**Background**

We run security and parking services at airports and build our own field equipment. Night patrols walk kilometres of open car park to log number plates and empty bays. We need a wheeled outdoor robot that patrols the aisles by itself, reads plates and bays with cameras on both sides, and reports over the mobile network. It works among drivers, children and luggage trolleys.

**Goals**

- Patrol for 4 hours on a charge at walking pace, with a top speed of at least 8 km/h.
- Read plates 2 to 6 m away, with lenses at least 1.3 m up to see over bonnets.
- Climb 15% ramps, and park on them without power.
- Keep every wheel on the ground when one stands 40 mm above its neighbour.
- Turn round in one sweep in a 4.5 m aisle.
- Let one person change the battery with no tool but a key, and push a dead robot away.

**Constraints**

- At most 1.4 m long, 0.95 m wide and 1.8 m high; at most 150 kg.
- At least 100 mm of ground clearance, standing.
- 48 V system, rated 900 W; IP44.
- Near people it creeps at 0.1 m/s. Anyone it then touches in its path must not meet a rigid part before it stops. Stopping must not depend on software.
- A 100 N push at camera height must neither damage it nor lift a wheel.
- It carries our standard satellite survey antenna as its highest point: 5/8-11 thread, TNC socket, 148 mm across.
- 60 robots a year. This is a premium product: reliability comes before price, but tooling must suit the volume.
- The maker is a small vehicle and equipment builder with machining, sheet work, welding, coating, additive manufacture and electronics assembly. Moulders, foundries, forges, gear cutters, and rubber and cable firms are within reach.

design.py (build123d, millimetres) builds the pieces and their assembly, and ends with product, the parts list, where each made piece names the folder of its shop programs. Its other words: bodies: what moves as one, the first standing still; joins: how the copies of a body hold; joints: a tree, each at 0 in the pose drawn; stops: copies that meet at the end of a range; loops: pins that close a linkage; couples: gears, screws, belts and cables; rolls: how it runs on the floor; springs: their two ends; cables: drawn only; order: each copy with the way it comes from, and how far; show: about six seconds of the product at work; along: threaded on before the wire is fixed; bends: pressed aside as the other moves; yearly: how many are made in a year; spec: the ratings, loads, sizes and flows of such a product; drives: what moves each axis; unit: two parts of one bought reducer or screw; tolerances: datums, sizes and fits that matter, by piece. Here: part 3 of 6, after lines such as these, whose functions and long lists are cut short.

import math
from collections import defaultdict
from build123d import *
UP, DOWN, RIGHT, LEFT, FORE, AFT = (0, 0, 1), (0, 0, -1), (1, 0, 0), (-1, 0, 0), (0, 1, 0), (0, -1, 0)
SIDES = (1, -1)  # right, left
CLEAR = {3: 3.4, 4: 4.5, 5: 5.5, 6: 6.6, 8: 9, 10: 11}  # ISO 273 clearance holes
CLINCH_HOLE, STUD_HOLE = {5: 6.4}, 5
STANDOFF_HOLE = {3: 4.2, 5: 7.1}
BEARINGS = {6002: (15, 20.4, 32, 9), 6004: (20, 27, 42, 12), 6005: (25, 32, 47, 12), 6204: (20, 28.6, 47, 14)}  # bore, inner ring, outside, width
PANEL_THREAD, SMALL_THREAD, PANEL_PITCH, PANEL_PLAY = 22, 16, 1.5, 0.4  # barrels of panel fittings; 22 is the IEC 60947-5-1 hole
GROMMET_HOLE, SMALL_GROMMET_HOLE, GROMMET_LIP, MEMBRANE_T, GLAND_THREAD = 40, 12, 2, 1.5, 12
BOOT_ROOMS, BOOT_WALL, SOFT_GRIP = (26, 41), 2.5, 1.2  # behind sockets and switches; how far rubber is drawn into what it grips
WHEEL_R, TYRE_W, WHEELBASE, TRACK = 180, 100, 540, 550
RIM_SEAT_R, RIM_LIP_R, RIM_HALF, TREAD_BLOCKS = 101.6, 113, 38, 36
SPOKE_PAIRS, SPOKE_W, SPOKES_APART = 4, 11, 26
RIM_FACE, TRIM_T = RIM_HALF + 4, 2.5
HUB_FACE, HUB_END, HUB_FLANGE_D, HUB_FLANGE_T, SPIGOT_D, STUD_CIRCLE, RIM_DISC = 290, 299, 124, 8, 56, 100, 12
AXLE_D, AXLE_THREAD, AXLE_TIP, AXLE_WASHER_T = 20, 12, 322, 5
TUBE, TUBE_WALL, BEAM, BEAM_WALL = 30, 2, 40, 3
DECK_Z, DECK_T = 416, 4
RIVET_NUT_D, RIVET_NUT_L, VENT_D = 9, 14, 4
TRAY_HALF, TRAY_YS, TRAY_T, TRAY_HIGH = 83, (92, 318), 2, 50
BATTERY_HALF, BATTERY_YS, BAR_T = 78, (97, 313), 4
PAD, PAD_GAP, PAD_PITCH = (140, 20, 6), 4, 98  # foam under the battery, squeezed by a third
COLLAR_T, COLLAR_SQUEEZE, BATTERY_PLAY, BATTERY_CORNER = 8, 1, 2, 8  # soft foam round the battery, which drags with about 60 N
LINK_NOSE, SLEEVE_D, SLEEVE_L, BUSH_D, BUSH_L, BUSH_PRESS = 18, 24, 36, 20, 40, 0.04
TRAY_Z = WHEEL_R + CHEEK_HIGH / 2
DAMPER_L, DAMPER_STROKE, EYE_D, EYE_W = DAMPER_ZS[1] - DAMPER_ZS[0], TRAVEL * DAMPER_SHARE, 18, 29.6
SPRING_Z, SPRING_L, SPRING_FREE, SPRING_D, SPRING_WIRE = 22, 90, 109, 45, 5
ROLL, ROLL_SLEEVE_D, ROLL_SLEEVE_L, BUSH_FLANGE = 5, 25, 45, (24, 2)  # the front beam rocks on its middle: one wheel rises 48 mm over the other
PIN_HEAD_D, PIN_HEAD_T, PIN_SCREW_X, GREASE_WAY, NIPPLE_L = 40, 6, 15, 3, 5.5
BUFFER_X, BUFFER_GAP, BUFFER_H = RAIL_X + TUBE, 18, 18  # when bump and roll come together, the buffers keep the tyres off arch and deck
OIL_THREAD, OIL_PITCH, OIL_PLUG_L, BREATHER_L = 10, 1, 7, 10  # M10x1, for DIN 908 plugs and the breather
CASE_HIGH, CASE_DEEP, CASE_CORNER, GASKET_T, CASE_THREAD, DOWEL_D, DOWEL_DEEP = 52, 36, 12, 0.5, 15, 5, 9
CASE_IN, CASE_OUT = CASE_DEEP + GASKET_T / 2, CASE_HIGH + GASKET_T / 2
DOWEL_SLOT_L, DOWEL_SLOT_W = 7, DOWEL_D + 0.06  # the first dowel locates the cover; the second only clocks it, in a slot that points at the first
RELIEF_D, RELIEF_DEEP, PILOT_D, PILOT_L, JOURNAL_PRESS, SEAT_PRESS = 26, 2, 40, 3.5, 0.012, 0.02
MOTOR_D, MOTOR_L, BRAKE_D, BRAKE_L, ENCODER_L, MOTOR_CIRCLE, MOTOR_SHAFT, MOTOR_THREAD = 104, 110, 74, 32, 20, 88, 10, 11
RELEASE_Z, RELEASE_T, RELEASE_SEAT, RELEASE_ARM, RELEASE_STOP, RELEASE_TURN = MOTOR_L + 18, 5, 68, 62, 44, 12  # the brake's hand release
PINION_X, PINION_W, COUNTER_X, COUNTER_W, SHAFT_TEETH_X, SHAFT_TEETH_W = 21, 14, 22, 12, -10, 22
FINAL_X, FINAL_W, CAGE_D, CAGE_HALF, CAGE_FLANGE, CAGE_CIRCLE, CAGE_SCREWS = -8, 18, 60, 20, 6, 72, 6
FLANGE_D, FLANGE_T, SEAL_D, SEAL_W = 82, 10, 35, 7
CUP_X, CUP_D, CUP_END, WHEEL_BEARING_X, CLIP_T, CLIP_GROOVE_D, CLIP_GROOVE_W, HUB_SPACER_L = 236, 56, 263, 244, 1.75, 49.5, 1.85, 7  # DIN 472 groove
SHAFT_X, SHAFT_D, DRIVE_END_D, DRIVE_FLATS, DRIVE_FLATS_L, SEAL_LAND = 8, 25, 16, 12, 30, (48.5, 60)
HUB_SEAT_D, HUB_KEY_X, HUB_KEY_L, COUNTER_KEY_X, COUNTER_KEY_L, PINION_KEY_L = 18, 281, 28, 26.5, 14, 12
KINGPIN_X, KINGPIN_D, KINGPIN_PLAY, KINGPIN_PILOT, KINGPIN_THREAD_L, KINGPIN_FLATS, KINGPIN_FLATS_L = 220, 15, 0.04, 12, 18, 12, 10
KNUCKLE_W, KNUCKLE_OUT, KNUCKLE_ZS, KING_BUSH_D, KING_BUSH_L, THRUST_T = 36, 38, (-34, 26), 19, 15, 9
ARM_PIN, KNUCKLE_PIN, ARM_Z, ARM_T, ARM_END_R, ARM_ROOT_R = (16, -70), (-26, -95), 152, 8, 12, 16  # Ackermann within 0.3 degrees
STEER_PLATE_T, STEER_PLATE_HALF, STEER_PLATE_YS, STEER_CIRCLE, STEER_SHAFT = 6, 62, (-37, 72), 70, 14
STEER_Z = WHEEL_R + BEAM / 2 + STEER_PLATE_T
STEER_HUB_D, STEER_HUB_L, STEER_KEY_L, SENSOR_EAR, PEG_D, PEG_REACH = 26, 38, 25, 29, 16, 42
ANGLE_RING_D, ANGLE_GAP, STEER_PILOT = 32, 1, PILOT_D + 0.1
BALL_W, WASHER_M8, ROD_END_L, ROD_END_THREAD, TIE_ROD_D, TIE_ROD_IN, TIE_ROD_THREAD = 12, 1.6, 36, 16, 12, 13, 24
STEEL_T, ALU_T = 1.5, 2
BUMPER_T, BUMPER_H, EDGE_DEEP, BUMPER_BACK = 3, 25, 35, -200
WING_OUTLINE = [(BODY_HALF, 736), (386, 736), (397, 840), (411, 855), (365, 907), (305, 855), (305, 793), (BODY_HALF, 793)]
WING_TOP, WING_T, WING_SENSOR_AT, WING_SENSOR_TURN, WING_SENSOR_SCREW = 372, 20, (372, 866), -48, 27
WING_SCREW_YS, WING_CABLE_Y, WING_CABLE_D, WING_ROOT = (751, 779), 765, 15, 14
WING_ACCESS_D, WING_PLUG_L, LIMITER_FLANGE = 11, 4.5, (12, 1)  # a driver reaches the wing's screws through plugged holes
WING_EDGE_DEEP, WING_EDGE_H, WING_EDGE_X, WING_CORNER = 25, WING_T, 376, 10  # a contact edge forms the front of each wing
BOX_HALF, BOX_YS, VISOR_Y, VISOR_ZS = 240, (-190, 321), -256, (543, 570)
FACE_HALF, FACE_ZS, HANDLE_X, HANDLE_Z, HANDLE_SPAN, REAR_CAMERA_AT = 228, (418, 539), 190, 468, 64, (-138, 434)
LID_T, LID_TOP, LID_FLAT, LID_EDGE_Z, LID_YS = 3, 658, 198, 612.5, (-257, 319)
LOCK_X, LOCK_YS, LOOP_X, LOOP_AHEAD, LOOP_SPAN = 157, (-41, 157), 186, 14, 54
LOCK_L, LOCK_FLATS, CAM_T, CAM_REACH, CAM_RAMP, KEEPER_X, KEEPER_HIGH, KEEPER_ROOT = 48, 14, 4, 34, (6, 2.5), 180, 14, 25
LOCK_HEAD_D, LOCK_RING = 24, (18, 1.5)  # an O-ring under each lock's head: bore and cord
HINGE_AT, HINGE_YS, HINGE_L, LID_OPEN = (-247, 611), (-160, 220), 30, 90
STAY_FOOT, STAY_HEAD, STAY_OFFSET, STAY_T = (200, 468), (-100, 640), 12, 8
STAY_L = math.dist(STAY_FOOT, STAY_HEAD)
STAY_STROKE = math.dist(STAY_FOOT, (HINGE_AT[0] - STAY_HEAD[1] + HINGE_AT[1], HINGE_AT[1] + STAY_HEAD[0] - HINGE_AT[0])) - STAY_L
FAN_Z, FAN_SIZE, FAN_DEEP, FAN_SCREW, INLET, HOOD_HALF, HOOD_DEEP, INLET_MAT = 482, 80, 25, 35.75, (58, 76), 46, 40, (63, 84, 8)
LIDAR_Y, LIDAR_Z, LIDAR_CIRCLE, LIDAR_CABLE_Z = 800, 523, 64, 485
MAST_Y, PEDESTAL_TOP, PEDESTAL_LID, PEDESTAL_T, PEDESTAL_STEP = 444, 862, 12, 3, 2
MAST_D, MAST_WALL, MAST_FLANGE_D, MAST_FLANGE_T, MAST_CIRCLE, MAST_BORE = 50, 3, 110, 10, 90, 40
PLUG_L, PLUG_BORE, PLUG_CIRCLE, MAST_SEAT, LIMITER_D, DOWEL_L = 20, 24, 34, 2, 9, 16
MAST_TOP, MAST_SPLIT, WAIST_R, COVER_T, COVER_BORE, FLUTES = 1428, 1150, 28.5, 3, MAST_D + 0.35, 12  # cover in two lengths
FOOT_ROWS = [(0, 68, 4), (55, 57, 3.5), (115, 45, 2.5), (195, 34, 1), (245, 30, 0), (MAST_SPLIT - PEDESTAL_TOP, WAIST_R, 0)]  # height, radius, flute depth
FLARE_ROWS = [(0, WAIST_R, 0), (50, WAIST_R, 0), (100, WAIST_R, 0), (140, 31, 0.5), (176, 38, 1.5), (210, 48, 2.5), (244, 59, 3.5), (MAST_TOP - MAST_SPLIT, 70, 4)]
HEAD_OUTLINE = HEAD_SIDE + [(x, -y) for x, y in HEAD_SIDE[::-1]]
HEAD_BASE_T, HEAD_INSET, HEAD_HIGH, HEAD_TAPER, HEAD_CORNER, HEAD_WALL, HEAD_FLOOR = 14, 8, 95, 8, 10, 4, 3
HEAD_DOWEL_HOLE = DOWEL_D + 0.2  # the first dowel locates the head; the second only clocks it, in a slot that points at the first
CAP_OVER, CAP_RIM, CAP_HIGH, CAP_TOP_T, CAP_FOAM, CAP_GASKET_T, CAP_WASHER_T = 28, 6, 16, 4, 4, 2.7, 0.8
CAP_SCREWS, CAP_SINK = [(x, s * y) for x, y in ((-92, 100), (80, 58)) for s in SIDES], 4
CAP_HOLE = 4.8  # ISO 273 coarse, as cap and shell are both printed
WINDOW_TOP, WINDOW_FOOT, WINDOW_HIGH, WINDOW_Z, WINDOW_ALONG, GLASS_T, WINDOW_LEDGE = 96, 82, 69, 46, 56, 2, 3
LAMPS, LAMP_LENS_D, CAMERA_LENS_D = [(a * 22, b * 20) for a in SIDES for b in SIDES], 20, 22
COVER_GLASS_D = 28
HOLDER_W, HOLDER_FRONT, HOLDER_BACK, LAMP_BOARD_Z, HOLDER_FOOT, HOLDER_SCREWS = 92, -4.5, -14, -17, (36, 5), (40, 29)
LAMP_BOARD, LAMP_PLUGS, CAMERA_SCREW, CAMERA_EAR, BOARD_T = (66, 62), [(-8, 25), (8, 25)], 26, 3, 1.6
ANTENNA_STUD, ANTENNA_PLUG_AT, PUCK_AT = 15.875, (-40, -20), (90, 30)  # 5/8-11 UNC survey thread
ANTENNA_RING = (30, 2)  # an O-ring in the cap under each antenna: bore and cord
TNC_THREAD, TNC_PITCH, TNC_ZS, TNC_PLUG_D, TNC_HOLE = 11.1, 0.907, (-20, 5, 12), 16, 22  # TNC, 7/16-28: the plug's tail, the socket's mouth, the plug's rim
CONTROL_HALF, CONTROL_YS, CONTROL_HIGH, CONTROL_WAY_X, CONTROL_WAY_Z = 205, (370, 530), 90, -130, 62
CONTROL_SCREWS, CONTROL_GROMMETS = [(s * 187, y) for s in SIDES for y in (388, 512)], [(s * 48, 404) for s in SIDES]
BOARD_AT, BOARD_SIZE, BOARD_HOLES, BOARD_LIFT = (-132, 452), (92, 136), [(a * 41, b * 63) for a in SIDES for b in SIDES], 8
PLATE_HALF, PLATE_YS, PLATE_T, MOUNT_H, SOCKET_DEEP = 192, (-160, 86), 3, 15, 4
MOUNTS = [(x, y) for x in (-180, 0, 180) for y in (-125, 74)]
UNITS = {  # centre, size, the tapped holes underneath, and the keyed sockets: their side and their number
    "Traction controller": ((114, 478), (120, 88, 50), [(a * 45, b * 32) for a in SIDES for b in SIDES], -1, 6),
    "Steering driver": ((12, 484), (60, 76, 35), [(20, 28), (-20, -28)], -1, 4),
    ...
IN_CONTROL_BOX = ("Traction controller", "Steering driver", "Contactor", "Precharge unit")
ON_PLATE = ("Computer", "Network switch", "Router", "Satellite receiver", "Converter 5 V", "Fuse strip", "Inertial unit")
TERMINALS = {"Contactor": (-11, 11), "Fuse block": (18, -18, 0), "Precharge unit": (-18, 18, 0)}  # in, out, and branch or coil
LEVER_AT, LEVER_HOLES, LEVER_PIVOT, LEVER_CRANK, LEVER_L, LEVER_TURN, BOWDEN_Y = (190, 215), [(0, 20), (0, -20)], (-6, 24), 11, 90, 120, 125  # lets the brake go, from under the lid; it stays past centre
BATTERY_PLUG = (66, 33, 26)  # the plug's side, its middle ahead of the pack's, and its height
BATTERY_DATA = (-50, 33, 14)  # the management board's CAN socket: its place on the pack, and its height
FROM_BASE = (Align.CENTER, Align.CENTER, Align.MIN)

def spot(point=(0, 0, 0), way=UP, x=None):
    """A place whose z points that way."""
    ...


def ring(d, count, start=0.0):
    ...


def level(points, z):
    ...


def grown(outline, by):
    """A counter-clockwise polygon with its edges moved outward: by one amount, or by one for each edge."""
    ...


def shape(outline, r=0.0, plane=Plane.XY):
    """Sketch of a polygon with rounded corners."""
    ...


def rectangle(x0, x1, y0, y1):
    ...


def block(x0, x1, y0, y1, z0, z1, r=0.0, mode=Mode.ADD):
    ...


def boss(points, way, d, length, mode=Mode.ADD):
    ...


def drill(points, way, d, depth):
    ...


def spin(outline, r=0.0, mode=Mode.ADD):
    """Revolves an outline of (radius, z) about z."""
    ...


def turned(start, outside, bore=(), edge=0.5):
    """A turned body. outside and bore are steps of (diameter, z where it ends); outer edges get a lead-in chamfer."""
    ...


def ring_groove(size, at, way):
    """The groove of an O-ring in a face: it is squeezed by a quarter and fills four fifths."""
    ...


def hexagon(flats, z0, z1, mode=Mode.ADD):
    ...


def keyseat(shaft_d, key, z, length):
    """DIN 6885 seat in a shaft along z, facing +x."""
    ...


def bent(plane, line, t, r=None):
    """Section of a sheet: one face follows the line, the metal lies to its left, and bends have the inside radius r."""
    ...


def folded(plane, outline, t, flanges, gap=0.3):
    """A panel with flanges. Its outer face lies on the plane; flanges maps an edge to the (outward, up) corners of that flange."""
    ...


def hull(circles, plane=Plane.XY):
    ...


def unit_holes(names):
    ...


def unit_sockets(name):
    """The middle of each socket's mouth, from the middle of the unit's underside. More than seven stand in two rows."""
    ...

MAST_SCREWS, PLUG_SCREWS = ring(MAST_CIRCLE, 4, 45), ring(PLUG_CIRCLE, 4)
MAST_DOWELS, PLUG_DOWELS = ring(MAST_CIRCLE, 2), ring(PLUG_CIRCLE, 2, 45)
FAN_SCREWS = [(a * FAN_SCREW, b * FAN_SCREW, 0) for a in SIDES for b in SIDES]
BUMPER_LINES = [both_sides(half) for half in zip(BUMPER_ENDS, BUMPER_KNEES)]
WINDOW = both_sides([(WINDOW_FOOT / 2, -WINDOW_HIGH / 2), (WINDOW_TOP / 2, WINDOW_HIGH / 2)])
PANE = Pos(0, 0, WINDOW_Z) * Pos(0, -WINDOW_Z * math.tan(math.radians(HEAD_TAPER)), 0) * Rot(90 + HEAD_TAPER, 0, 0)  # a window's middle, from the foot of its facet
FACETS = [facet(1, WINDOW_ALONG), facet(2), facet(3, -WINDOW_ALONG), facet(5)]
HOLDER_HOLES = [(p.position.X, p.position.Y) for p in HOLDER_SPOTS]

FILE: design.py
def make_mast_foot():
    with BuildPart() as flange:
        turned(0, [(MAST_FLANGE_D, MAST_FLANGE_T)], [(MAST_BORE, MAST_SEAT), (MAST_D + 0.2, MAST_FLANGE_T)])
        drill(level(MAST_SCREWS, 0), UP, 6, MAST_FLANGE_T)  # screwed from inside the pedestal, so that its cover can stay on
        drill(level(MAST_DOWELS, 0), UP, DOWEL_D, MAST_FLANGE_T)
    return flange.part


def make_mast_tube():
    length = MAST_TOP - MAST_FLANGE_T - PEDESTAL_TOP - MAST_SEAT
    with BuildPart() as tube:
        turned(0, [(MAST_D, length)], [(MAST_D - 2 * MAST_WALL, length)], 0)
    return tube.part


def make_mast_plug():
    with BuildPart() as plug:
        turned(-PLUG_L, [(MAST_D - 2 * MAST_WALL - 0.2, 0)], [(PLUG_BORE, 0)])
        drill(level(PLUG_SCREWS, 0), DOWN, 5, PLUG_L)
        drill(level(PLUG_DOWELS, 0), DOWN, DOWEL_D, PLUG_L)
    return plug.part


def make_mast_flange():
    with BuildPart() as flange:
        turned(0, [(MAST_FLANGE_D, MAST_FLANGE_T)], [(PLUG_BORE, MAST_FLANGE_T)])
        drill(level(MAST_SCREWS, 0), UP, 6, MAST_FLANGE_T)
        drill(level(PLUG_SCREWS, 0), UP, CLEAR[5], MAST_FLANGE_T)
        drill(level(MAST_DOWELS + PLUG_DOWELS, 0), UP, DOWEL_D, MAST_FLANGE_T)
    return flange.part


def fluted_cover(rows):
    bore = COVER_BORE / 2
    with BuildPart() as cover:
        for z, r, flute in rows:
            ridges, valleys = ring(2 * r, FLUTES), ring(2 * (r - flute), FLUTES, 180 / FLUTES)
            with BuildSketch(Plane.XY.offset(z)):
                with BuildLine():
                    for k in range(FLUTES):
                        Spline(ridges[k - 1], valleys[k - 1], ridges[k])
                make_face()
        loft()
        spin([(0, 0), *((max(r - flute - COVER_T - 0.5, bore), z) for z, r, flute in rows), (0, rows[-1][0])], mode=Mode.SUBTRACT)
    return cover.part


def make_lower_mast_cover():
    return fluted_cover(FOOT_ROWS)


def make_upper_mast_cover():
    return fluted_cover(FLARE_ROWS)


def make_head_base():
    with BuildPart() as base:
        extrude(shape(grown(HEAD_OUTLINE, -HEAD_INSET), HEAD_CORNER), HEAD_BASE_T)
        drill([(0, 0, 0)], UP, MAST_D + 4, HEAD_BASE_T)
        drill(level(MAST_SCREWS, 0), UP, LIMITER_D + 0.1, HEAD_BASE_T)
        drill(level(MAST_DOWELS[:1], 0), UP, HEAD_DOWEL_HOLE, HEAD_BASE_T)
        with BuildSketch(), Locations(MAST_DOWELS[1]):
            SlotOverall(DOWEL_SLOT_L, HEAD_DOWEL_HOLE)
        extrude(amount=HEAD_BASE_T, mode=Mode.SUBTRACT)
        drill(level(HOLDER_HOLES, HEAD_BASE_T), DOWN, 2.8, HEAD_BASE_T - 3)
    return base.part


def head_outline(by):
    """Sketch of the head's plan, grown by so much."""
    return shape(grown(HEAD_OUTLINE, by), HEAD_CORNER + by)


HEAD_FLARE = HEAD_HIGH * math.tan(math.radians(HEAD_TAPER))


def make_head_shell():
    with BuildPart() as shell:
        loft([head_outline(0), Pos(0, 0, HEAD_HIGH) * head_outline(HEAD_FLARE)], ruled=True)
        loft([Pos(0, 0, HEAD_FLOOR) * head_outline(HEAD_FLARE * HEAD_FLOOR / HEAD_HIGH - HEAD_WALL), Pos(0, 0, HEAD_HIGH) * head_outline(HEAD_FLARE - HEAD_WALL)], ruled=True, mode=Mode.SUBTRACT)
        for pane in (Plane(f * PANE) for f in FACETS):
            extrude(shape(grown(WINDOW, 0.3), 3.3, pane), GLASS_T, both=True, mode=Mode.SUBTRACT)
            extrude(shape(grown(WINDOW, -WINDOW_LEDGE), 2, pane), HEAD_WALL + 1, both=True, mode=Mode.SUBTRACT)
        boss(level(CAP_SCREWS, 1), UP, 12, HEAD_HIGH + CAP_GASKET_T - 1)
        drill(level(CAP_SCREWS, HEAD_HIGH + CAP_GASKET_T), DOWN, 5, 12)
        drill([(0, 0, 0)], UP, MAST_D + 4, HEAD_FLOOR)
        drill(level(MAST_SCREWS, 0), UP, LIMITER_D + 0.3, HEAD_FLOOR)
        drill(level(HOLDER_HOLES, 0), UP, 4, HEAD_FLOOR)
    return shell.part


def make_window():
    """Black acrylic, with the four lamp lenses bonded into it and the camera's cover glass behind it."""
    with BuildPart() as pane:
        extrude(shape(WINDOW, 3), -GLASS_T)
        drill(level(LAMPS, 0), DOWN, LAMP_LENS_D + 0.3, GLASS_T)
        drill([(0, 0, 0)], DOWN, CAMERA_LENS_D, GLASS_T)
    return pane.part


def make_cap_gasket():
    with BuildPart() as gasket:
        extrude(head_outline(HEAD_FLARE), CAP_FOAM)
        extrude(head_outline(HEAD_FLARE - HEAD_WALL), CAP_FOAM, mode=Mode.SUBTRACT)
    return gasket.part


def make_head_cap():
    with BuildPart() as cap:
        extrude(head_outline(CAP_OVER), CAP_RIM)
        loft([Pos(0, 0, CAP_RIM) * head_outline(CAP_OVER), Pos(0, 0, CAP_HIGH) * head_outline(CAP_OVER - 18)], ruled=True)
        extrude(head_outline(4), CAP_HIGH - CAP_TOP_T, mode=Mode.SUBTRACT)
        boss(level(CAP_SCREWS, 0), UP, 14, CAP_HIGH - 1)
        drill(level(CAP_SCREWS, 0), UP, CAP_HOLE, CAP_HIGH)
        drill(level(CAP_SCREWS, CAP_HIGH), DOWN, 9.6, CAP_SINK)
        drill(level([(0, 0), PUCK_AT], 0), UP, SMALL_THREAD + PANEL_PLAY, CAP_HIGH)
        drill([(*ANTENNA_PLUG_AT, 0)], UP, TNC_HOLE, CAP_HIGH)
        for at in level([(0, 0), PUCK_AT], CAP_HIGH):
            ring_groove(ANTENNA_RING, at, DOWN)
    return cap.part


def make_camera_holder():
    """A black mask behind a window: it holds the lamp board and the camera, and keeps the lamps' light from the lens."""
    pane, half, (reach, foot) = Plane(PANE), HOLDER_W / 2, HOLDER_FOOT
    inward_way = tuple(-pane.z_dir)
    screws = [pane.from_local_coords((s * CAMERA_SCREW, 0, LAMP_BOARD_Z)) for s in SIDES]
    with BuildPart() as holder:
        extrude(shape(rectangle(-half, half, -WINDOW_Z - 5, WINDOW_HIGH / 2 + 3), plane=pane.offset(HOLDER_BACK)), HOLDER_FRONT - HOLDER_BACK)
        block(-half, half, 8, reach, HEAD_FLOOR, HEAD_FLOOR + foot)
        split(bisect_by=Plane.XY.offset(HEAD_FLOOR))
        boss(screws, tuple(pane.z_dir), 7, HOLDER_BACK - LAMP_BOARD_Z)
        drill(screws, tuple(pane.z_dir), 2.3, 10)
        drill([pane.origin], inward_way, CAMERA_LENS_D + 1, -HOLDER_BACK)
        drill([pane.from_local_coords(p) for p in LAMPS], inward_way, LAMP_LENS_D - 2, -HOLDER_BACK)
        drill([(s * HOLDER_SCREWS[0], HOLDER_SCREWS[1], HEAD_FLOOR) for s in SIDES], UP, 4, foot)
    return holder.part


# ---------------------------------------------------------------- electrics


def make_lamp_board():
    wide, high = LAMP_BOARD
    with BuildPart() as board:
        block(-wide / 2, wide / 2, -high / 2, high / 2, 0, BOARD_T)
        drill([(0, 0, 0)], UP, CAMERA_LENS_D + 1, BOARD_T)
        drill([(s * CAMERA_SCREW, 0, 0) for s in SIDES], UP, 3.2, BOARD_T)
    return board.part


def make_controller_board():
    wide, long = BOARD_SIZE
    with BuildPart() as board:
        block(-wide / 2, wide / 2, -long / 2, long / 2, 0, BOARD_T)
        drill(level(BOARD_HOLES, 0), UP, 3.2, BOARD_T)
    return board.part


def make_control_box():
    """Lies flat on the closed deck, and is open at the top: the housing is its cover."""
    rear, front = CONTROL_YS
    with BuildPart() as box:
        folded(Plane.XY, rectangle(-CONTROL_HALF, CONTROL_HALF, rear, front), ALU_T, {k: [(0, CONTROL_HIGH)] for k in range(4)})
        drill(level(CONTROL_SCREWS, 0), UP, CLEAR[5], ALU_T)
        drill(level(unit_holes(IN_CONTROL_BOX), 0), UP, CLEAR[4], ALU_T)
        drill([(BOARD_AT[0] + x, BOARD_AT[1] + y, 0) for x, y in BOARD_HOLES], UP, STANDOFF_HOLE[3], ALU_T)
        drill(level(CONTROL_GROMMETS, 0), UP, GROMMET_HOLE + 2 * GROMMET_LIP + 2, ALU_T)
        drill([(CONTROL_WAY_X, front, CONTROL_WAY_Z)], AFT, GROMMET_HOLE, ALU_T)
    return box.part


def make_electronics_plate():
    with BuildPart() as plate:
        block(-PLATE_HALF, PLATE_HALF, *PLATE_YS, 0, PLATE_T, 6)
        drill(level(MOUNTS + unit_holes(ON_PLATE), 0), UP, CLEAR[4], PLATE_T)
    return plate.part


# ---------------------------------------------------------------- standard parts

CAP_HEADS = {3: (5.5, 2.5), 4: (7, 3), 5: (8.5, 4), 6: (10, 5), 8: (13, 6), 10: (16, 8)}  # head, key
BUTTON_HEADS = {3: (5.7, 1.65, 2), 4: (7.6, 2.2, 2.5), 5: (9.5, 2.75, 3), 6: (10.5, 3.3, 4)}  # head, height, key
FLATS = {4: 7, 5: 8, 8: 13, 10: 16, 12: 18}
WASHERS = {5: (5.3, 10, 1), 8: (8.4, 16, WASHER_M8), 10: (10.5, 25, 4)}
LOCK_NUTS = {4: (3.2, 5), 5: (4.7, 6.2), 8: (6.8, 9.2), 10: (8.4, 11.4), 12: (10.8, 14.4)}


def shank(d, length):
    spin([(0, 0), (0, -length), (0.4 * d, -length), (d / 2, 0.1 * d - length), (d / 2, 0)])


def make_cap_screw(d, length):
    head, key = CAP_HEADS[d]
    with BuildPart() as screw:
        shank(d, length)
        boss([(0, 0, 0)], UP, head, d)
        hexagon(key, 0.45 * d, d, Mode.SUBTRACT)
    return screw.part


def make_button_screw(d, length):
    head, high, key = BUTTON_HEADS[d]
    with BuildPart() as screw:
        shank(d, length)
        spin([(0, 0), (head / 2, 0), (head / 2, 0.2 * high), (0.42 * head, 0.55 * high), (0.24 * head, high), (0, high)])
        hexagon(key, 0.4 * high, high, Mode.SUBTRACT)
    return screw.part


def make_hex_bolt(d, length, flats=None):
    with BuildPart() as bolt:
        shank(d, length)
        hexagon(flats or FLATS[d], 0, 0.64 * d)
    return bolt.part


def make_tapping_screw(d, length):
    with BuildPart() as screw:
        spin([(0, -length), (0.3, -length), (d / 2, 0.8 * d - length), (d / 2, 0), (0.95 * d, 0), (0.95 * d, 0.48 * d), (0.62 * d, 0.83 * d), (0, 0.83 * d)])
    return screw.part


def make_thumb_screw():
    with BuildPart() as screw:
        shank(6, 20)
        spin([(0, 0), (6, 0), (6, 10), (12, 10), (12, 15), (0, 15)])
    return screw.part


def make_nut(d, high, flats=None, crown=0.0):
    with BuildPart() as nut:
        hexagon(flats or FLATS[d], 0, high)
        if crown:
            boss([(0, 0, high)], UP, 0.9 * FLATS[d], crown - high)
        drill([(0, 0, 0)], UP, d, crown or high)
    return nut.part


def make_lock_nut(d):
    return make_nut(d, LOCK_NUTS[d][0], crown=LOCK_NUTS[d][1])


def make_wheel_nut():
    with BuildPart() as nut:
        hexagon(16, 0, 8)
        boss([(0, 0, 8)], UP, 15.2, 4.4)
        with Locations((0, 0, 12.4)):
            Sphere(7.6)
        drill([(0, 0, 0)], UP, 10, 12)
    return nut.part


def plain_ring(bore, outside, start, end, edge=0.0):
    with BuildPart() as part:
        turned(start, [(outside, end)], [(bore, end)], edge)
    return part.part


def make_washer(d):
    return plain_ring(*WASHERS[d][:2], 0, WASHERS[d][2])


def make_panel_nut(d):
    return plain_ring(d, d + 6, 0, 4, 0.5)


def make_clinch_nut(d):
    with BuildPart() as nut:
        turned(-0.9, [(CLINCH_HOLE[d], 0), (8.7, 2)], [(d, 2)], 0)
    return nut.part


def make_standoff(d, length):
    return plain_ring(d, STANDOFF_HOLE[d], 0, length)


def make_insert(d, length):
    return plain_ring(d, d + 1, -length, 0)


def make_rivet_nut():  # the bulge behind the wall is left out
    return plain_ring(6, RIVET_NUT_D, -RIVET_NUT_L, 0)


def make_spring_pin():
    return plain_ring(3, DOWEL_D, 0, KNUCKLE_W, 0.4)


def make_grooved_pin():  # its grooved half bites into the hole; the grooves are left out
    return make_dowel(DOWEL_D, 12)


def make_dowel(d, length):
    with BuildPart() as dowel:
        turned(0, [(d, length)], edge=d / 10)
    return dowel.part


def make_clinch_stud(length):
    with BuildPart() as stud:
        boss([(0, 0, 0)], UP, STUD_HOLE, length)
        chamfer(stud.edges().sort_by(Axis.Z)[-1], 0.6)
    return stud.part


def make_grease_nipple():
    with BuildPart() as nipple:
        shank(6, NIPPLE_L)
        hexagon(7, 0, 3)
        spin([(0, 3), (2.2, 3), (2.2, 5.5), (3.25, 7), (3.25, 8), (1.5, 10), (0, 10)])
    return nipple.part


def make_oil_plug():
    with BuildPart() as plug:
        shank(OIL_THREAD, OIL_PLUG_L)
        boss([(0, 0, 0)], UP, 14, 4)
        hexagon(5, -1, 4, Mode.SUBTRACT)
    return plug.part


def make_o_ring(bore, cord):
    with BuildPart() as seal:
        Torus((bore + cord) / 2, cord / 2)
    return seal.part


def make_wing_limiter():
    """Takes the screw's preload through the wing's root; its flange holds the wing."""
    flange_d, flange_t = LIMITER_FLANGE
    with BuildPart() as limiter:
        turned(0, [(LIMITER_D, WING_ROOT), (flange_d, WING_ROOT + flange_t)], [(6.5, WING_ROOT + flange_t)], 0.3)
    return limiter.part


def make_wing_plug():
    """Its outer face is z = 0; its ribs are drawn as one"""
    with BuildPart() as stopper:
        turned(-WING_PLUG_L, [(WING_ACCESS_D + 0.5, 0)])
    return stopper.part


def make_key(size, length):
    """Lies in its seat, whose floor is x = 0."""
    with BuildPart() as key:
        with BuildSketch(Plane.YZ):
            SlotOverall(length, size, rotation=90)
        extrude(amount=size)
    return key.part


def make_inner_ring(number):
    bore, race, _, wide = BEARINGS[number]
    return plain_ring(bore, race, 0, wide, 0.5)


def make_outer_ring(number):
    _, race, outside, wide = BEARINGS[number]
    return plain_ring(race + 0.2, outside, 0, wide, 0.5)


def make_thrust_bearing():  # washers, cage, shroud and seal as one
    return plain_ring(KINGPIN_D + 0.1, 30, 0, THRUST_T, 0.3)


def make_kingpin_bush():  # sold s7 oversize for an H7 seat, and drawn as pressed in
    return plain_ring(KINGPIN_D, KING_BUSH_D, 0, KING_BUSH_L, 0.5)


def make_beam_bush():  # pressed in like the kingpins' bushes; its flange bears on z = 0
    with BuildPart() as bush:
        turned(-KING_BUSH_L, [(KING_BUSH_D, 0), BUSH_FLANGE], [(KINGPIN_D, BUSH_FLANGE[1])])
    return bush.part


def make_bush_rubber():
    return plain_ring(14.1, BUSH_D, -SLEEVE_L / 2, SLEEVE_L / 2, 0.5)


def make_bush_core():
    return plain_ring(10.1, 14, -BUSH_L / 2, BUSH_L / 2, 0.5)


def make_shaft_seal():
    with BuildPart() as seal:
        spin([(SEAL_D / 2, 0), (SEAL_D / 2, SEAL_W), (AXLE_D / 2 + 1, SEAL_W), (AXLE_D / 2, 2.5), (AXLE_D / 2 + 2, 1), (AXLE_D / 2 + 2.5, SEAL_W - 2), (SEAL_D / 2 - 2, SEAL_W - 2), (SEAL_D / 2 - 2, 0)])
    return seal.part


def make_circlip():
    with BuildPart() as clip:
        turned(0, [(CLIP_GROOVE_D, CLIP_T)], [(41.5, CLIP_T)], 0)
        block(0, CLIP_GROOVE_D, -5, 5, 0, CLIP_T, mode=Mode.SUBTRACT)
    return clip.part


def make_grommet(hole, wall, lip=GROMMET_LIP):
    """Sits in a wall from z = 0 up. Each cable is pushed through a membrane of its own, which seals and grips it; they are drawn as one"""
    with BuildPart() as grommet:
        turned(-1.5, [(hole + 2 * lip, 0), (hole, wall), (hole + 2 * lip, wall + 1.5)], [(hole - 2 * lip, wall + 1.5 - MEMBRANE_T), (0, wall + 1.5)], 0)
    return grommet.part


def make_cap_grommet():
    with BuildPart() as grommet:
        turned(-1.5, [(TNC_HOLE + 2, 0), (TNC_HOLE, CAP_TOP_T), (TNC_HOLE + 2, CAP_TOP_T + 1.5)], [(TNC_PLUG_D - SOFT_GRIP, CAP_TOP_T + 1.5)], 0)
    return grommet.part


def make_boot(room):
    """Grips a panel fitting's barrel behind its nut, and shuts its terminals in; the leads pass through its end."""
    with BuildPart() as boot:
        turned(0, [(PANEL_THREAD + 2 * BOOT_WALL, room + MEMBRANE_T)], [(PANEL_THREAD - SOFT_GRIP, room), (0, room + MEMBRANE_T)])
    return boot.part


def make_buffer():
    """Its ribbed plug is pushed into a square tube, whose end is z = 0."""
    plug = TUBE / 2 - TUBE_WALL
    with BuildPart() as buffer:
        block(-plug, plug, -plug, plug, 0, 15, 1)
        extrude(shape(rectangle(-TUBE / 2, TUBE / 2, -TUBE / 2, TUBE / 2), 5), -BUFFER_H, taper=10)
    return buffer.part


def make_cable_gland():
    with BuildPart() as gland:
        spin([(2.4, -8), (6, -8), (6, 5.5), (8.4, 5.5), (8.4, 16), (7.9, 18), (6, 22), (2.4, 22)])
        hexagon(15, 0, 3.5)
        drill([(0, 0, 0)], UP, 4.8, 3.5)
    return gland.part


def make_breather():
    with BuildPart() as plug:
        shank(OIL_THREAD, BREATHER_L)
        hexagon(14, 0, 5)
        boss([(0, 0, 5)], UP, 10, 5)
    return plug.part


# ---------------------------------------------------------------- bought units of the chassis


def make_tyre():
    half = TYRE_W / 2
    outer = [(RIM_SEAT_R, RIM_HALF - 4), (RIM_LIP_R + 1, RIM_HALF - 4), (RIM_LIP_R + 3, half - 7), (142, half), (166, half - 7), (WHEEL_R - 3, half - 20), (WHEEL_R, 14)]
    inner = [(RIM_SEAT_R, RIM_HALF - 12), (RIM_LIP_R + 6, RIM_HALF - 10), (142, half - 6), (162, half - 13), (WHEEL_R - 10, half - 26)]
    with BuildPart() as tyre:
        with BuildSketch(Plane.XZ):
            with BuildLine():
                for s in SIDES:
                    wall = [(r, s * z) for r, z in outer]
                    Polyline((inner[-1][0], 0), *((r, s * z) for r, z in inner[::-1]), *wall[:3])
                    Spline(*wall[2:], (WHEEL_R, 0), tangents=[(1, s * 0.6), (0, -s)])
            make_face()
            with Locations(*((WHEEL_R, z) for z in (-19, 0, 19))):
                Rectangle(9, 4, mode=Mode.SUBTRACT)
        revolve(axis=Axis.Z)
        for s in SIDES:
            with Locations((0, 0, s * 36)), PolarLocations(WHEEL_R, TREAD_BLOCKS, s * 90 / TREAD_BLOCKS):
                Box(18, 4, 24, mode=Mode.SUBTRACT)
    return tyre.part


SPOKE_PLANES = [Plane.XZ.rotated((0, 0, 360 * k / SPOKE_PAIRS)).offset(s * SPOKES_APART / 2) for k in range(SPOKE_PAIRS) for s in SIDES]  # the spokes stand in pairs between the studs


def make_rim():
    """Its middle plane is z = 0; the hub's face meets it further out."""
    face, well, lip = HUB_FACE - TRACK / 2, RIM_SEAT_R - 3.5, RIM_HALF - 4
    with BuildPart() as rim:
        spin([(well, -RIM_HALF), (RIM_LIP_R, -RIM_HALF), (RIM_LIP_R, -lip), (RIM_SEAT_R, -lip), (RIM_SEAT_R, lip), (RIM_LIP_R, lip), (RIM_LIP_R, RIM_FACE), (RIM_LIP_R - 7, RIM_FACE), (well, lip)])
        turned(face, [(HUB_FLANGE_D, face + RIM_DISC), (SPIGOT_D + 8, RIM_FACE)], [(SPIGOT_D, RIM_FACE)], 0)
        spoke = [(SPIGOT_D / 2, face + 4), (58, face + 4), (well + 1, lip - 8), (well + 1, lip + 1), (well - 6, RIM_FACE), (SPIGOT_D / 2, RIM_FACE)]
        for plane in SPOKE_PLANES:
            extrude(shape(spoke, plane=plane), SPOKE_W / 2, both=True)
        drill(level(ring(STUD_CIRCLE, 4, 45), face), UP, CLEAR[10], RIM_DISC)
    return rim.part


def make_wheel_trim():
    top = RIM_FACE + TRIM_T
    with BuildPart() as trim:
        spin([(0, top + 12), (16, top + 11), (26, top + 7), (31, top), (31, RIM_FACE), (SPIGOT_D / 2, RIM_FACE), (SPIGOT_D / 2, top - 7), (26, top - 7), (26, top + 2), (16, top + 8), (0, top + 9)])
        spin(rectangle(RIM_LIP_R - 8, RIM_LIP_R - 1, RIM_FACE, top))
        for plane in SPOKE_PLANES:
            extrude(shape(rectangle(25, RIM_LIP_R - 5, RIM_FACE, top), plane=plane), SPOKE_W / 2 - 0.5, both=True)
    return trim.part


def make_tyre_valve():
    with BuildPart() as valve:
        turned(0, [(10, 8), (7, 22)], edge=0)
    return valve.part


def damper_eye(z):  # its rubber bush and the steel sleeve that the bolt clamps are drawn as one with it
    boss([(0, -EYE_W / 2, z)], FORE, EYE_D, EYE_W)
    drill([(0, -EYE_W / 2, z)], FORE, 8.1, EYE_W)


def make_damper_body():
    """Both parts of a damper are drawn from its lower eye."""
    seat, piston = SPRING_Z + SPRING_L, 84
    with BuildPart() as body:
        turned(piston - DAMPER_STROKE - 10, [(28, seat - 5), (SPRING_D - 2 * SPRING_WIRE - 1, seat), (SPRING_D + 3, seat + 6), (28, DAMPER_L - 19), (15, DAMPER_L - 5)])
        damper_eye(DAMPER_L)
        drill([(0, 0, piston - DAMPER_STROKE - 4)], UP, 22, 2 * DAMPER_STROKE + 8)
        drill([(0, 0, 0)], UP, 10.1, piston)
    return body.part


def make_damper_rod():
    with BuildPart() as rod:
        turned(5, [(15, 13), (22, SPRING_Z - 4), (10, 80), (21.9, 88)], edge=0)
        damper_eye(0)
    return rod.part


def make_spring_collar():
    with BuildPart() as collar:
        turned(SPRING_Z - 6, [(SPRING_D + 3, SPRING_Z)], [(22.1, SPRING_Z - 4), (10.2, SPRING_Z)], 0)
        block(0, SPRING_D, -5.1, 5.1, 0, SPRING_Z, mode=Mode.SUBTRACT)
    return collar.part


def make_differential_cage():
    journal, end = BEARINGS[6005][0] + JOURNAL_PRESS, CASE_IN + BEARINGS[6005][3]
    with BuildPart() as cage:
        turned(-end, [(journal, -CASE_IN), (30, -CAGE_HALF), (CAGE_D, FINAL_X - CAGE_FLANGE), (CAGE_CIRCLE + 12, FINAL_X), (CAGE_D, CAGE_HALF), (30, CASE_IN), (journal, end)], [(21.1, -16), (46, 16), (21.1, end)])
        drill(level(ring(CAGE_CIRCLE, CAGE_SCREWS, 30), FINAL_X), DOWN, CLEAR[6], CAGE_FLANGE)
        boss([(-24, 0, 0)], RIGHT, 8, 48)
        with Locations(spot((9, 0, 0), RIGHT), spot((-9, 0, 0), LEFT)):  # the two bevel planets
            Cone(4.5, 11, 10, align=FROM_BASE)
    return cage.part


def make_side_gear():
    end = CASE_IN + BEARINGS[6005][3] - 1
    with BuildPart() as gear:
        spin([(0, SHAFT_X - 2), (10, SHAFT_X - 2), (19, 12), (19, 15.9), (10.5, 15.9), (10.5, end), (0, end)])
        with BuildSketch(Plane.XY.offset(SHAFT_X - 1)):
            Circle(DRIVE_END_D / 2 + 0.03)
            Rectangle(DRIVE_FLATS + 0.06, 2 * DRIVE_END_D, mode=Mode.INTERSECT)
        extrude(amount=DRIVE_FLATS_L + 1, mode=Mode.SUBTRACT)
        drill([(0, 0, SHAFT_X + DRIVE_FLATS_L - 1)], UP, DRIVE_END_D + 0.06, end)
    return gear.part


def make_motor_stator():
    """Its mounting face is z = 0."""
    with BuildPart() as stator:
        turned(-PILOT_L, [(PILOT_D - 0.05, 0), (MOTOR_D, MOTOR_L)], [(14.2, 16), (54, MOTOR_L - 14), (14.2, MOTOR_L)], 1)
        for z in range(22, MOTOR_L - 18, 12):
            spin(rectangle(MOTOR_D / 2 - 4, MOTOR_D / 2, z, z + 6), mode=Mode.SUBTRACT)
        drill(level(ring(MOTOR_CIRCLE, 4, 45), 0), UP, CLEAR[5], MOTOR_L)  # its screws are driven from the tail
        block(MOTOR_D / 2 - 6, MOTOR_D / 2 + 10, -14, 14, MOTOR_L - 30, MOTOR_L - 4, 3)
    return stator.part


def make_motor_rotor():
    start, shoulder = PINION_X + 0.5 - CASE_OUT, PINION_X + PINION_W - CASE_OUT
    with BuildPart() as rotor:
        turned(start, [(MOTOR_SHAFT, shoulder), (14, 18), (53, MOTOR_L - 16), (14, MOTOR_L + 10), (64, MOTOR_L + 15), (14, MOTOR_L + BRAKE_L), (8, MOTOR_L + BRAKE_L + 14)], edge=0)
        keyseat(MOTOR_SHAFT, 3, shoulder - PINION_W / 2, PINION_KEY_L)
        drill([(0, 0, start)], UP, 4, 10)
    return rotor.part


def make_motor_brake():
    end = MOTOR_L + BRAKE_L
    with BuildPart() as brake:
        turned(MOTOR_L, [(BRAKE_D, RELEASE_Z - 0.2), (RELEASE_SEAT, RELEASE_Z + RELEASE_T + 0.2), (BRAKE_D, end)], [(14.2, MOTOR_L + 9.8), (66, MOTOR_L + 15.2), (14.2, end)], 1)
        block(BRAKE_D / 2 - 2, RELEASE_STOP + 6, -5, 5, end - 7, end - 1)  # the stop of the release cable's sheath
        block(RELEASE_STOP, RELEASE_STOP + 6, 0, RELEASE_ARM + 6, end - 7, end - 1)
        block(RELEASE_STOP, RELEASE_STOP + 6, RELEASE_ARM - 6, RELEASE_ARM + 6, RELEASE_Z - 3, end - 1)
        drill([(RELEASE_STOP, RELEASE_ARM, RELEASE_Z + RELEASE_T / 2)], RIGHT, 5, 6)
    return brake.part


def make_release_ring():
    """Turns on ball ramps, which lift the brake's armature; they are left out"""
    with BuildPart() as release:
        turned(RELEASE_Z, [(BRAKE_D + 2, RELEASE_Z + RELEASE_T)], [(RELEASE_SEAT + 0.2, RELEASE_Z + RELEASE_T)], 0)
        block(-6, 6, BRAKE_D / 2 - 1, RELEASE_ARM + 6, RELEASE_Z, RELEASE_Z + RELEASE_T, 1)
    return release.part


def make_lever_base():
    y, z = LEVER_PIVOT
    with BuildPart() as base:
        block(-12, 12, -34, 28, 0, 8, 3)
        for s in SIDES:
            block(*sorted((s * 4.2, s * 8)), y - 9, y + 9, 8, z + 9)
        boss([(-8, y, z)], RIGHT, 6, 16)
        block(-8, 8, -34, -28, 8, z - LEVER_CRANK + 6)  # the stop of the cable's sheath
        drill([(0, -34, z - LEVER_CRANK)], FORE, 5, 6)
        drill(level(LEVER_HOLES, 0), UP, 4, 8)
    return base.part

def make_release_lever():
    y, z = LEVER_PIVOT
    with BuildPart() as lever:
        extrude(hull([((y, z), 8), ((y + LEVER_L, z), 6)], Plane.YZ), 4, both=True)
        extrude(hull([((y, z), 6), ((y, z - LEVER_CRANK), 4)], Plane.YZ), 4, both=True)
        drill([(-4, y, z)], RIGHT, 6.1, 8)
    return lever.part


def make_motor_encoder():
    start = MOTOR_L + BRAKE_L
    with BuildPart() as encoder:
        turned(start, [(50, start + ENCODER_L)], [(15, start + 1), (8.2, start + 15), (0, start + ENCODER_L)], 1)
    return encoder.part


def make_steering_gearbox():
    """Its flange bears on z = 0."""
    with BuildPart() as gearbox:
        turned(-3, [(PILOT_D, 0), (58, 72)], [(17.2, 22), (48, 62), (10.2, 72)])
        block(-31, 31, -31, 31, 0, 8, 4)
        drill([(0, 0, 0)], UP, 17.2, 8)
        drill(level(ring(STEER_CIRCLE, 4, 45), 0), UP, CLEAR[5], 8)
    return gearbox.part


def make_steering_output():
    tip = ARM_Z + ARM_T + 0.5 - STEER_Z
    with BuildPart() as shaft:
        turned(tip, [(STEER_SHAFT, ARM_Z + ARM_T + STEER_HUB_L - STEER_Z), (17, 22.2), (47, 44)], edge=0)
        keyseat(STEER_SHAFT, 5, tip + STEER_HUB_L / 2, STEER_KEY_L)
        drill([(0, 0, tip)], UP, 6, 14)
    return shaft.part


def make_steering_stator():
    with BuildPart() as stator:
        turned(72, [(58, 146), (50, 166)], [(10.2, 82), (30, 138), (0, 166)], 1)
        block(-10, 10, -38, -22, 124, 144, 2)
    return stator.part


def make_steering_rotor():
    with BuildPart() as rotor:
        turned(44.5, [(12, 61), (10, 83), (29, 137)], edge=0)
    return rotor.part


def make_angle_sensor():
    """Ring encoder under the steering plate, whose underside is z = 0."""
    with BuildPart() as sensor:
        turned(-12, [(48, 0)], [(ANGLE_RING_D + 2 * ANGLE_GAP, 0)], 0)
        block(-SENSOR_EAR - 4, SENSOR_EAR + 4, -4, 4, -3, 0, 2)
        drill([(0, 0, 0)], DOWN, ANGLE_RING_D + 2 * ANGLE_GAP, 3)
        drill([(s * SENSOR_EAR, 0, 0) for s in SIDES], DOWN, CLEAR[3], 3)
    return sensor.part


def make_angle_ring():
    return plain_ring(STEER_HUB_D + 0.08, ANGLE_RING_D, -12, -3)


def make_rod_end():
    """Its ball's middle is the origin; the shank points along +x."""
    with BuildPart() as end:
        Cylinder(12, 9)
        boss([(9, 0, 0)], RIGHT, 9, 7)
        boss([(15, 0, 0)], RIGHT, 12.5, ROD_END_L - 15)
        Sphere(8.05, mode=Mode.SUBTRACT)
        drill([(ROD_END_L, 0, 0)], LEFT, 8, ROD_END_THREAD)
    return end.part


def make_rod_ball():
    with BuildPart() as ball:
        Sphere(8)
        Box(20, 20, BALL_W, mode=Mode.INTERSECT)
        Cylinder(4.02, BALL_W, mode=Mode.SUBTRACT)
    return ball.part


def make_battery():
    long, high = (BATTERY_YS[1] - BATTERY_YS[0]) / 2, DECK_Z - TRAY_Z - TRAY_T - PAD_GAP
    with BuildPart() as battery:
        block(-BATTERY_HALF, BATTERY_HALF, -long, long, 0, high, BATTERY_CORNER)
        chamfer(battery.edges().group_by(Axis.Z)[0], 3)
        for s in SIDES:  # a grip for each hand
            block(-45, 45, *sorted((s * 56, s * 72)), high, high + 26, 3)
            block(-35, 35, *sorted((s * 56, s * 72)), high, high + 18, mode=Mode.SUBTRACT)
        block(30, BATTERY_PLUG[0], BATTERY_PLUG[1] - 16, BATTERY_PLUG[1] + 16, high, high + BATTERY_PLUG[2], 3)  # keyed 50 A plug
        boss([(*BATTERY_DATA[:2], high)], UP, 15, BATTERY_DATA[2])  # keyed M12 plug
    return battery.part


# ---------------------------------------------------------------- bought fittings and electronics
# A panel fitting bears on z = 0; its threaded barrel goes through the panel toward -z.


def barrel(d, length=22):
    boss([(0, 0, 0)], DOWN, d, length)


def make_stop_button():
    with BuildPart() as button:
        barrel(PANEL_THREAD, 36)
        spin([(0, 0), (14.5, 0), (14.5, 9), (10, 9), (10, 14), (16, 16), (16, 22), (12, 25), (0, 26)])
    return button.part


def make_push_button():
    with BuildPart() as button:
        barrel(SMALL_THREAD)
        turned(0, [(19, 2), (12, 4)])
    return button.part


def make_rear_sonar():
    with BuildPart() as sonar:
        barrel(PANEL_THREAD)
        turned(0, [(30, 4), (26, 14)], edge=1)
    return sonar.part


def make_charge_socket():
    with BuildPart() as socket:
        barrel(PANEL_THREAD)
        turned(0, [(37, 4), (32, 15)], edge=1)
        block(12, 25, -5, 5, 2, 9, 2)
    return socket.part


def make_main_switch():
    with BuildPart() as switch:
        barrel(PANEL_THREAD, 32)
        block(-24, 24, -17, 17, 0, 6, 3)
        block(-17, 17, -5, 5, 6, 15, 2)
    return switch.part


def make_corner_lamp():
    with BuildPart() as lamp:
        barrel(SMALL_THREAD, 16)
        extrude(shape(rectangle(-30, 30, -14, 14), 3), 4, taper=15)
    return lamp.part


def make_warning_lamp():
    with BuildPart() as lamp:
        barrel(SMALL_THREAD, 14)
        turned(0, [(44, 7)], edge=1)
    return lamp.part


def make_sonar():
    with BuildPart() as sonar:
        barrel(PANEL_THREAD)
        turned(0, [(27, 2.5)], edge=1)
    return sonar.part


def make_rear_camera():
    with BuildPart() as camera:
        barrel(SMALL_THREAD, 14)
        turned(0, [(24, 4), (18, 24), (25, 48)], edge=1)
        drill([(0, 0, 48)], DOWN, 14, 2)
    return camera.part


def make_side_camera():
    with BuildPart() as camera:
        barrel(SMALL_THREAD, 14)
        block(-24, 24, -17, 17, 0, 5, 6)
        block(-8, 8, -9, 9, 5, 12)
        block(-16, 16, -18, 18, 12, 32, 4)
        boss([(0, 0, 32)], UP, 18, 12)
        drill([(0, 0, 44)], DOWN, 12, 2)
    return camera.part


def make_corner_sensor():
    """Hangs under a wing, whose underside is z = 0."""
    with BuildPart() as sensor:
        block(-WING_SENSOR_SCREW - 8, WING_SENSOR_SCREW + 8, -21, 21, -14, 0, 6)
        turned(-58, [(44, -36), (40, -14)], edge=3)
        drill([(s * WING_SENSOR_SCREW, 0, 0) for s in SIDES], DOWN, 4, 14)
        drill([(s * WING_SENSOR_SCREW, 0, -6) for s in SIDES], DOWN, 8, 30)
    return sensor.part


def make_contact_edge(end):
    with BuildPart() as edge:
        extrude(bent(Plane.XY, BUMPER_LINES[end], EDGE_DEEP, 2 * BUMPER_T), BUMPER_H, dir=UP)
    return edge.part


def make_wing_edge():
    outer, tip, inner = (Vector(p) for p in WING_OUTLINE[3:6])
    with BuildPart() as edge:
        extrude(bent(Plane.XY, [inner, tip, outer + (tip - outer).normalized() * WING_CORNER], WING_EDGE_DEEP, WING_CORNER), WING_EDGE_H / 2, both=True)
    return edge.part


def bow(span, wide, high, thick):
    """A bow handle along x, with an M5 thread in each foot."""
    end = span / 2 + thick / 2
    with BuildPart() as handle:
        with BuildSketch(Plane.XZ) as side:
            Polygon(*rectangle(-end, end, 0, high), align=None)
            fillet(side.vertices().group_by(Axis.Y)[-1], thick)
            with Locations((0, high / 2)):
                RectangleRounded(span - thick, high - thick * 1.1, 5, mode=Mode.SUBTRACT)
        extrude(amount=wide / 2, both=True)
        drill([(s * span / 2, 0, 0) for s in SIDES], UP, 5, 11)
    return handle.part


def make_handle():
    return bow(HANDLE_SPAN, 22, 26, 14)


def make_lid_loop():
    return bow(LOOP_SPAN, 12, 32, 14)


def make_lock_barrel():
    with BuildPart() as lock:
        turned(1 - LOCK_L, [(SMALL_THREAD, 0), (LOCK_HEAD_D, 2.5)], [(10.2, 0), (13.2, 2.5)])
        ring_groove(LOCK_RING, (0, 0, 0), UP)
        for s in SIDES:
            block(*sorted((s * LOCK_FLATS / 2, s * SMALL_THREAD)), -SMALL_THREAD, SMALL_THREAD, -LOCK_L, 0, mode=Mode.SUBTRACT)
    return lock.part


def make_lock_plug():
    with BuildPart() as plug:
        turned(-LOCK_L, [(10, 0.1), (13, 2.5)], edge=0)
        block(-3, 3, -3, 3, -LOCK_L - CAM_T, -LOCK_L)
        block(-4, 4, -1, 1, -4, 2.5, mode=Mode.SUBTRACT)
        drill([(0, 0, -LOCK_L - CAM_T)], UP, 4, 12)
    return plug.part


def make_lock_cam():
    with BuildPart() as cam:
        block(-9, CAM_REACH, -9, 9, -LOCK_L - CAM_T, -LOCK_L, 8.9)
        for s in SIDES:  # a ramp on each flank draws the lid down as it turns under the keeper
            ramp = [(s * (9 - CAM_RAMP[0]), -LOCK_L), (s * 9, -LOCK_L), (s * 9, -LOCK_L - CAM_RAMP[1])]
            extrude(shape(ramp, plane=Plane.YZ.offset(12)), CAM_REACH, mode=Mode.SUBTRACT)
        block(-3.05, 3.05, -3.05, 3.05, -LOCK_L - CAM_T, -LOCK_L, mode=Mode.SUBTRACT)
    return cam.part


def pin_half(toward):
    """The half of a weld-on hinge that stands on the wall; its pin points along y, toward that end."""
    wall = -BOX_HALF - HINGE_AT[0]
    with BuildPart() as half:
        boss([(0, 0, 0)], AFT, 10, HINGE_L)
        extrude(shape([(0, 0), (-2, -4), (wall - 3, -24), (wall, -24), (wall, -8), (4, -2)], plane=Plane.XZ), HINGE_L)
        boss([(0, 0, 0)], FORE, 5, 20)
        if toward < 0:
            mirror(about=Plane.XZ, mode=Mode.REPLACE)
    return half.part


def socket_half(toward):
    edge, top = Vector(-BOX_HALF - HINGE_AT[0], LID_EDGE_Z - HINGE_AT[1]), Vector(-LID_FLAT - HINGE_AT[0], LID_TOP - HINGE_AT[1])
    way = (top - edge).normalized()
    tip = edge + way * 18
    with BuildPart() as half:
        boss([(0, 0.2, 0)], FORE, 10, HINGE_L)
        extrude(shape([(0, 0), (edge.X, edge.Y), (tip.X, tip.Y), (tip.X - 3 * way.Y, tip.Y + 3 * way.X), (0, 4.5)], plane=Plane.XZ.offset(-0.2)), -HINGE_L)
        drill([(0, 0, 0)], FORE, 5.1, 22)
        if toward < 0:
            mirror(about=Plane.XZ, mode=Mode.REPLACE)
    return half.part


def make_hinge_pin():
    return pin_half(1)


def make_hinge_socket():
    return socket_half(1)


def make_front_hinge_pin():  # the two pins face each other, so that the open lid can't slide off them
    return pin_half(-1)


def make_front_hinge_socket():
    return socket_half(-1)


def stay_socket(z):
    with Locations((0, 0, z)):
        Sphere(7.5)
        Sphere(5.05, mode=Mode.SUBTRACT)
    drill([(0, 0, z)], AFT, 6.6, 10)


def make_stay_tube():
    """Both parts of the stay are drawn from its lower ball."""
    with BuildPart() as tube:
        turned(6, [(9, 20), (19, STAY_STROKE + 80)], edge=0)
        stay_socket(0)
        drill([(0, 0, 30)], UP, 16, STAY_STROKE + 26)
        drill([(0, 0, 30)], UP, 8.1, STAY_L)
    return tube.part


def make_stay_rod():
    with BuildPart() as rod:
        turned(36, [(15.9, 56), (8, STAY_L - 20), (9, STAY_L - 6)], edge=0)
        stay_socket(STAY_L)
    return rod.part


def make_ball_stud():
    """Its collar bears on z = 0."""
    with BuildPart() as stud:
        shank(6, STAY_T - 0.5)
        hexagon(10, 0, 2)
        boss([(0, 0, 2)], UP, 6, STAY_OFFSET - 2)
        with Locations((0, 0, STAY_OFFSET)):
            Sphere(5)
    return stud.part


def make_cover_glass():
    with BuildPart() as glass:
        boss([(0, 0, 0)], DOWN, COVER_GLASS_D, GLASS_T)
    return glass.part


def make_lamp_lens():
    with BuildPart() as lens:
        spin([(0, 0), (LAMP_LENS_D / 2, 0), (LAMP_LENS_D / 2, -GLASS_T - 1), (4, HOLDER_BACK + 1), (0, HOLDER_BACK + 1)])
    return lens.part


def make_head_camera():
    """Its front bears on z = 0, behind the lamp board; the lens has an M12 mount."""
    with BuildPart() as camera:
        block(-19, 19, -19, 19, -26, 0, 3)
        block(-CAMERA_SCREW - 5, CAMERA_SCREW + 5, -5, 5, -CAMERA_EAR, 0, 3)
        turned(0, [(14, 4), (CAMERA_LENS_D, BOARD_T - LAMP_BOARD_Z + HOLDER_FRONT)])
        drill([(0, 0, BOARD_T - LAMP_BOARD_Z + HOLDER_FRONT)], DOWN, 14, 1.5)
        drill([(s * CAMERA_SCREW, 0, 0) for s in SIDES], DOWN, 3.2, CAMERA_EAR)
    return camera.part


def make_antenna():
    with BuildPart() as antenna:
        with BuildSketch(Plane.XZ):
            with BuildLine():
                Polyline((0, 65), (0, 0), (26, 0), (29, 6), (52, 26), (70, 28), (74, 32), (74, 38))
                Spline((74, 38), (50, 57), (0, 65), tangents=[(-0.3, 1), (-1, 0)])
            make_face()
        revolve(axis=Axis.Z)
        boss([(*ANTENNA_PLUG_AT, TNC_ZS[1])], UP, TNC_THREAD, 22)  # TNC socket
        drill([(0, 0, 0)], UP, ANTENNA_STUD, 20)
    return antenna.part


def make_antenna_plug():
    """Screwed on from inside the head, through the cap's grommet."""
    tail, mouth, rim = TNC_ZS
    with BuildPart() as coupling:
        turned(tail, [(8, tail + 6), (TNC_PLUG_D, rim)])
        drill([(0, 0, mouth)], UP, TNC_THREAD, rim - mouth)
    return coupling.part


def make_puck_antenna():
    with BuildPart() as puck:
        barrel(SMALL_THREAD, 12)
        spin([(0, 0), (20, 0), (18, 6), (10, 12), (0, 13)])
    return puck.part


def make_lidar():
    with BuildPart() as lidar:
        turned(0, [(88, 20), (84, 56), (88, 70)], edge=1.5)
        drill(level(ring(LIDAR_CIRCLE, 3, 90), 0), UP, 4, 9)
    return lidar.part


def make_fan():
    """Its inlet is z = 0."""
    half = FAN_SIZE / 2
    with BuildPart() as fan:
        block(-half, half, -half, half, 0, FAN_DEEP, 4)
        drill([(0, 0, 0)], UP, FAN_SIZE - 4, FAN_DEEP)
        boss([(0, 0, 3)], UP, 32, 22)
        with Locations((0, 0, 13)), PolarLocations(25, 7), Locations(Rot(50, 0, 0)):
            Box(23, 22, 1.2)
        for r in (21, 29):  # finger guard
            spin(rectangle(r, r + 2, 23.5, 25))
        with Locations((0, 0, 24.25)), PolarLocations(27, 4):
            Box(24, 2, 1.5)
        drill(FAN_SCREWS, UP, CLEAR[4], FAN_DEEP)
    return fan.part


def make_filter_hood():
    """Open toward -y, which is downward: air comes in and the mat slides out there."""
    with BuildPart() as hood:
        block(-HOOD_HALF, HOOD_HALF, -HOOD_HALF, HOOD_HALF, 0, HOOD_DEEP, 4)
        block(2 - HOOD_HALF, HOOD_HALF - 2, -2 * HOOD_HALF, HOOD_HALF - 2, 0, HOOD_DEEP - 2, 2, Mode.SUBTRACT)
        for s in SIDES:  # ribs hold the mat on the wall
            block(s * 20 - 1, s * 20 + 1, 4 - HOOD_HALF, HOOD_HALF, INLET_MAT[2], HOOD_DEEP)
        boss(FAN_SCREWS, UP, 8, HOOD_DEEP)
        drill(FAN_SCREWS, UP, CLEAR[4], HOOD_DEEP)
    return hood.part


def make_mat(wide, long, thick):
    with BuildPart() as mat:
        block(-wide / 2, wide / 2, -long / 2, long / 2, 0, thick)
    return mat.part


def make_rubber_mount():
    with BuildPart() as mount:
        turned(0, [(15, MOUNT_H)], edge=0)
        drill([(0, 0, 0)], UP, 4, 6.5)
        drill([(0, 0, MOUNT_H)], DOWN, 4, 6.5)
    return mount.part


def make_unit(name, fins=0):
    """A cased unit with tapped holes underneath, cooling fins on top and keyed sockets on one side."""
    _, (wide, long, high), holes, _, _ = UNITS[name]
    with BuildPart() as unit:
        block(-wide / 2, wide / 2, -long / 2, long / 2, 0, high, 3)
        for k in range(fins):
            x = wide * ((k + 0.5) / fins - 0.5) * 0.9
            block(x - 3, x + 3, -long / 2, long / 2, high - 7, high, mode=Mode.SUBTRACT)
        for x, y, z in unit_sockets(name):
            block(x - 5.5, x + 5.5, *sorted((y, 0)), z - 5, z + 5)
        drill(level(holes, 0), UP, 4, 9)
    return unit.part


def studded(name, body_d=0):
    """A unit with terminal studs on top."""
    _, (wide, long, high), holes, _, _ = UNITS[name]
    with BuildPart() as unit:
        block(-wide / 2, wide / 2, -long / 2, long / 2, 0, 12 if body_d else high - 10, 5)
        if body_d:
            boss([(0, 0, 12)], UP, body_d, high - 22)
        boss([(x, 0, high - 10) for x in TERMINALS[name]], UP, 8, 10)
        drill(level(holes, 0), UP, 4, 9)
    return unit.part


# ---------------------------------------------------------------- where each copy stands, and what holds it
# Screws in metal that have no lock nut take medium threadlocker; the gear case's pilots and open threads take flange sealant.
# Polyurethane sealant closes the seams between deck, compartment, gutter and housing, behind the lidar's shelf, and at both ends of the mast; its beads are left out

SPOTS, BODIES, JOINS = {}, defaultdict(list, frame=[]), []


def place(piece, spots, body="frame"):
    """Books copies of a piece on a body (or on one body each), and returns their names."""
    first = sum(name.rpartition("-")[0] == piece for name in SPOTS) + 1
    names = [f"{piece}-{first + k}" for k in range(len(spots))]
    for k, name in enumerate(names):
        SPOTS[name] = spots[k]
        BODIES[body if isinstance(body, str) else body[k * len(body) // len(names)]].append(name)
    return names


def copies(piece, part):
    return [where * part for name, where in SPOTS.items() if name.rpartition("-")[0] == piece]


def join(how, these, those):
    """Joins the copies pair by pair; the shorter list is shared out evenly."""
    count = max(len(these), len(those))
    JOINS.extend([these[k * len(these) // count], those[k * len(those) // count], how] for k in range(count))


def spots(points, way=UP):
    return [spot(p, way) for p in points]
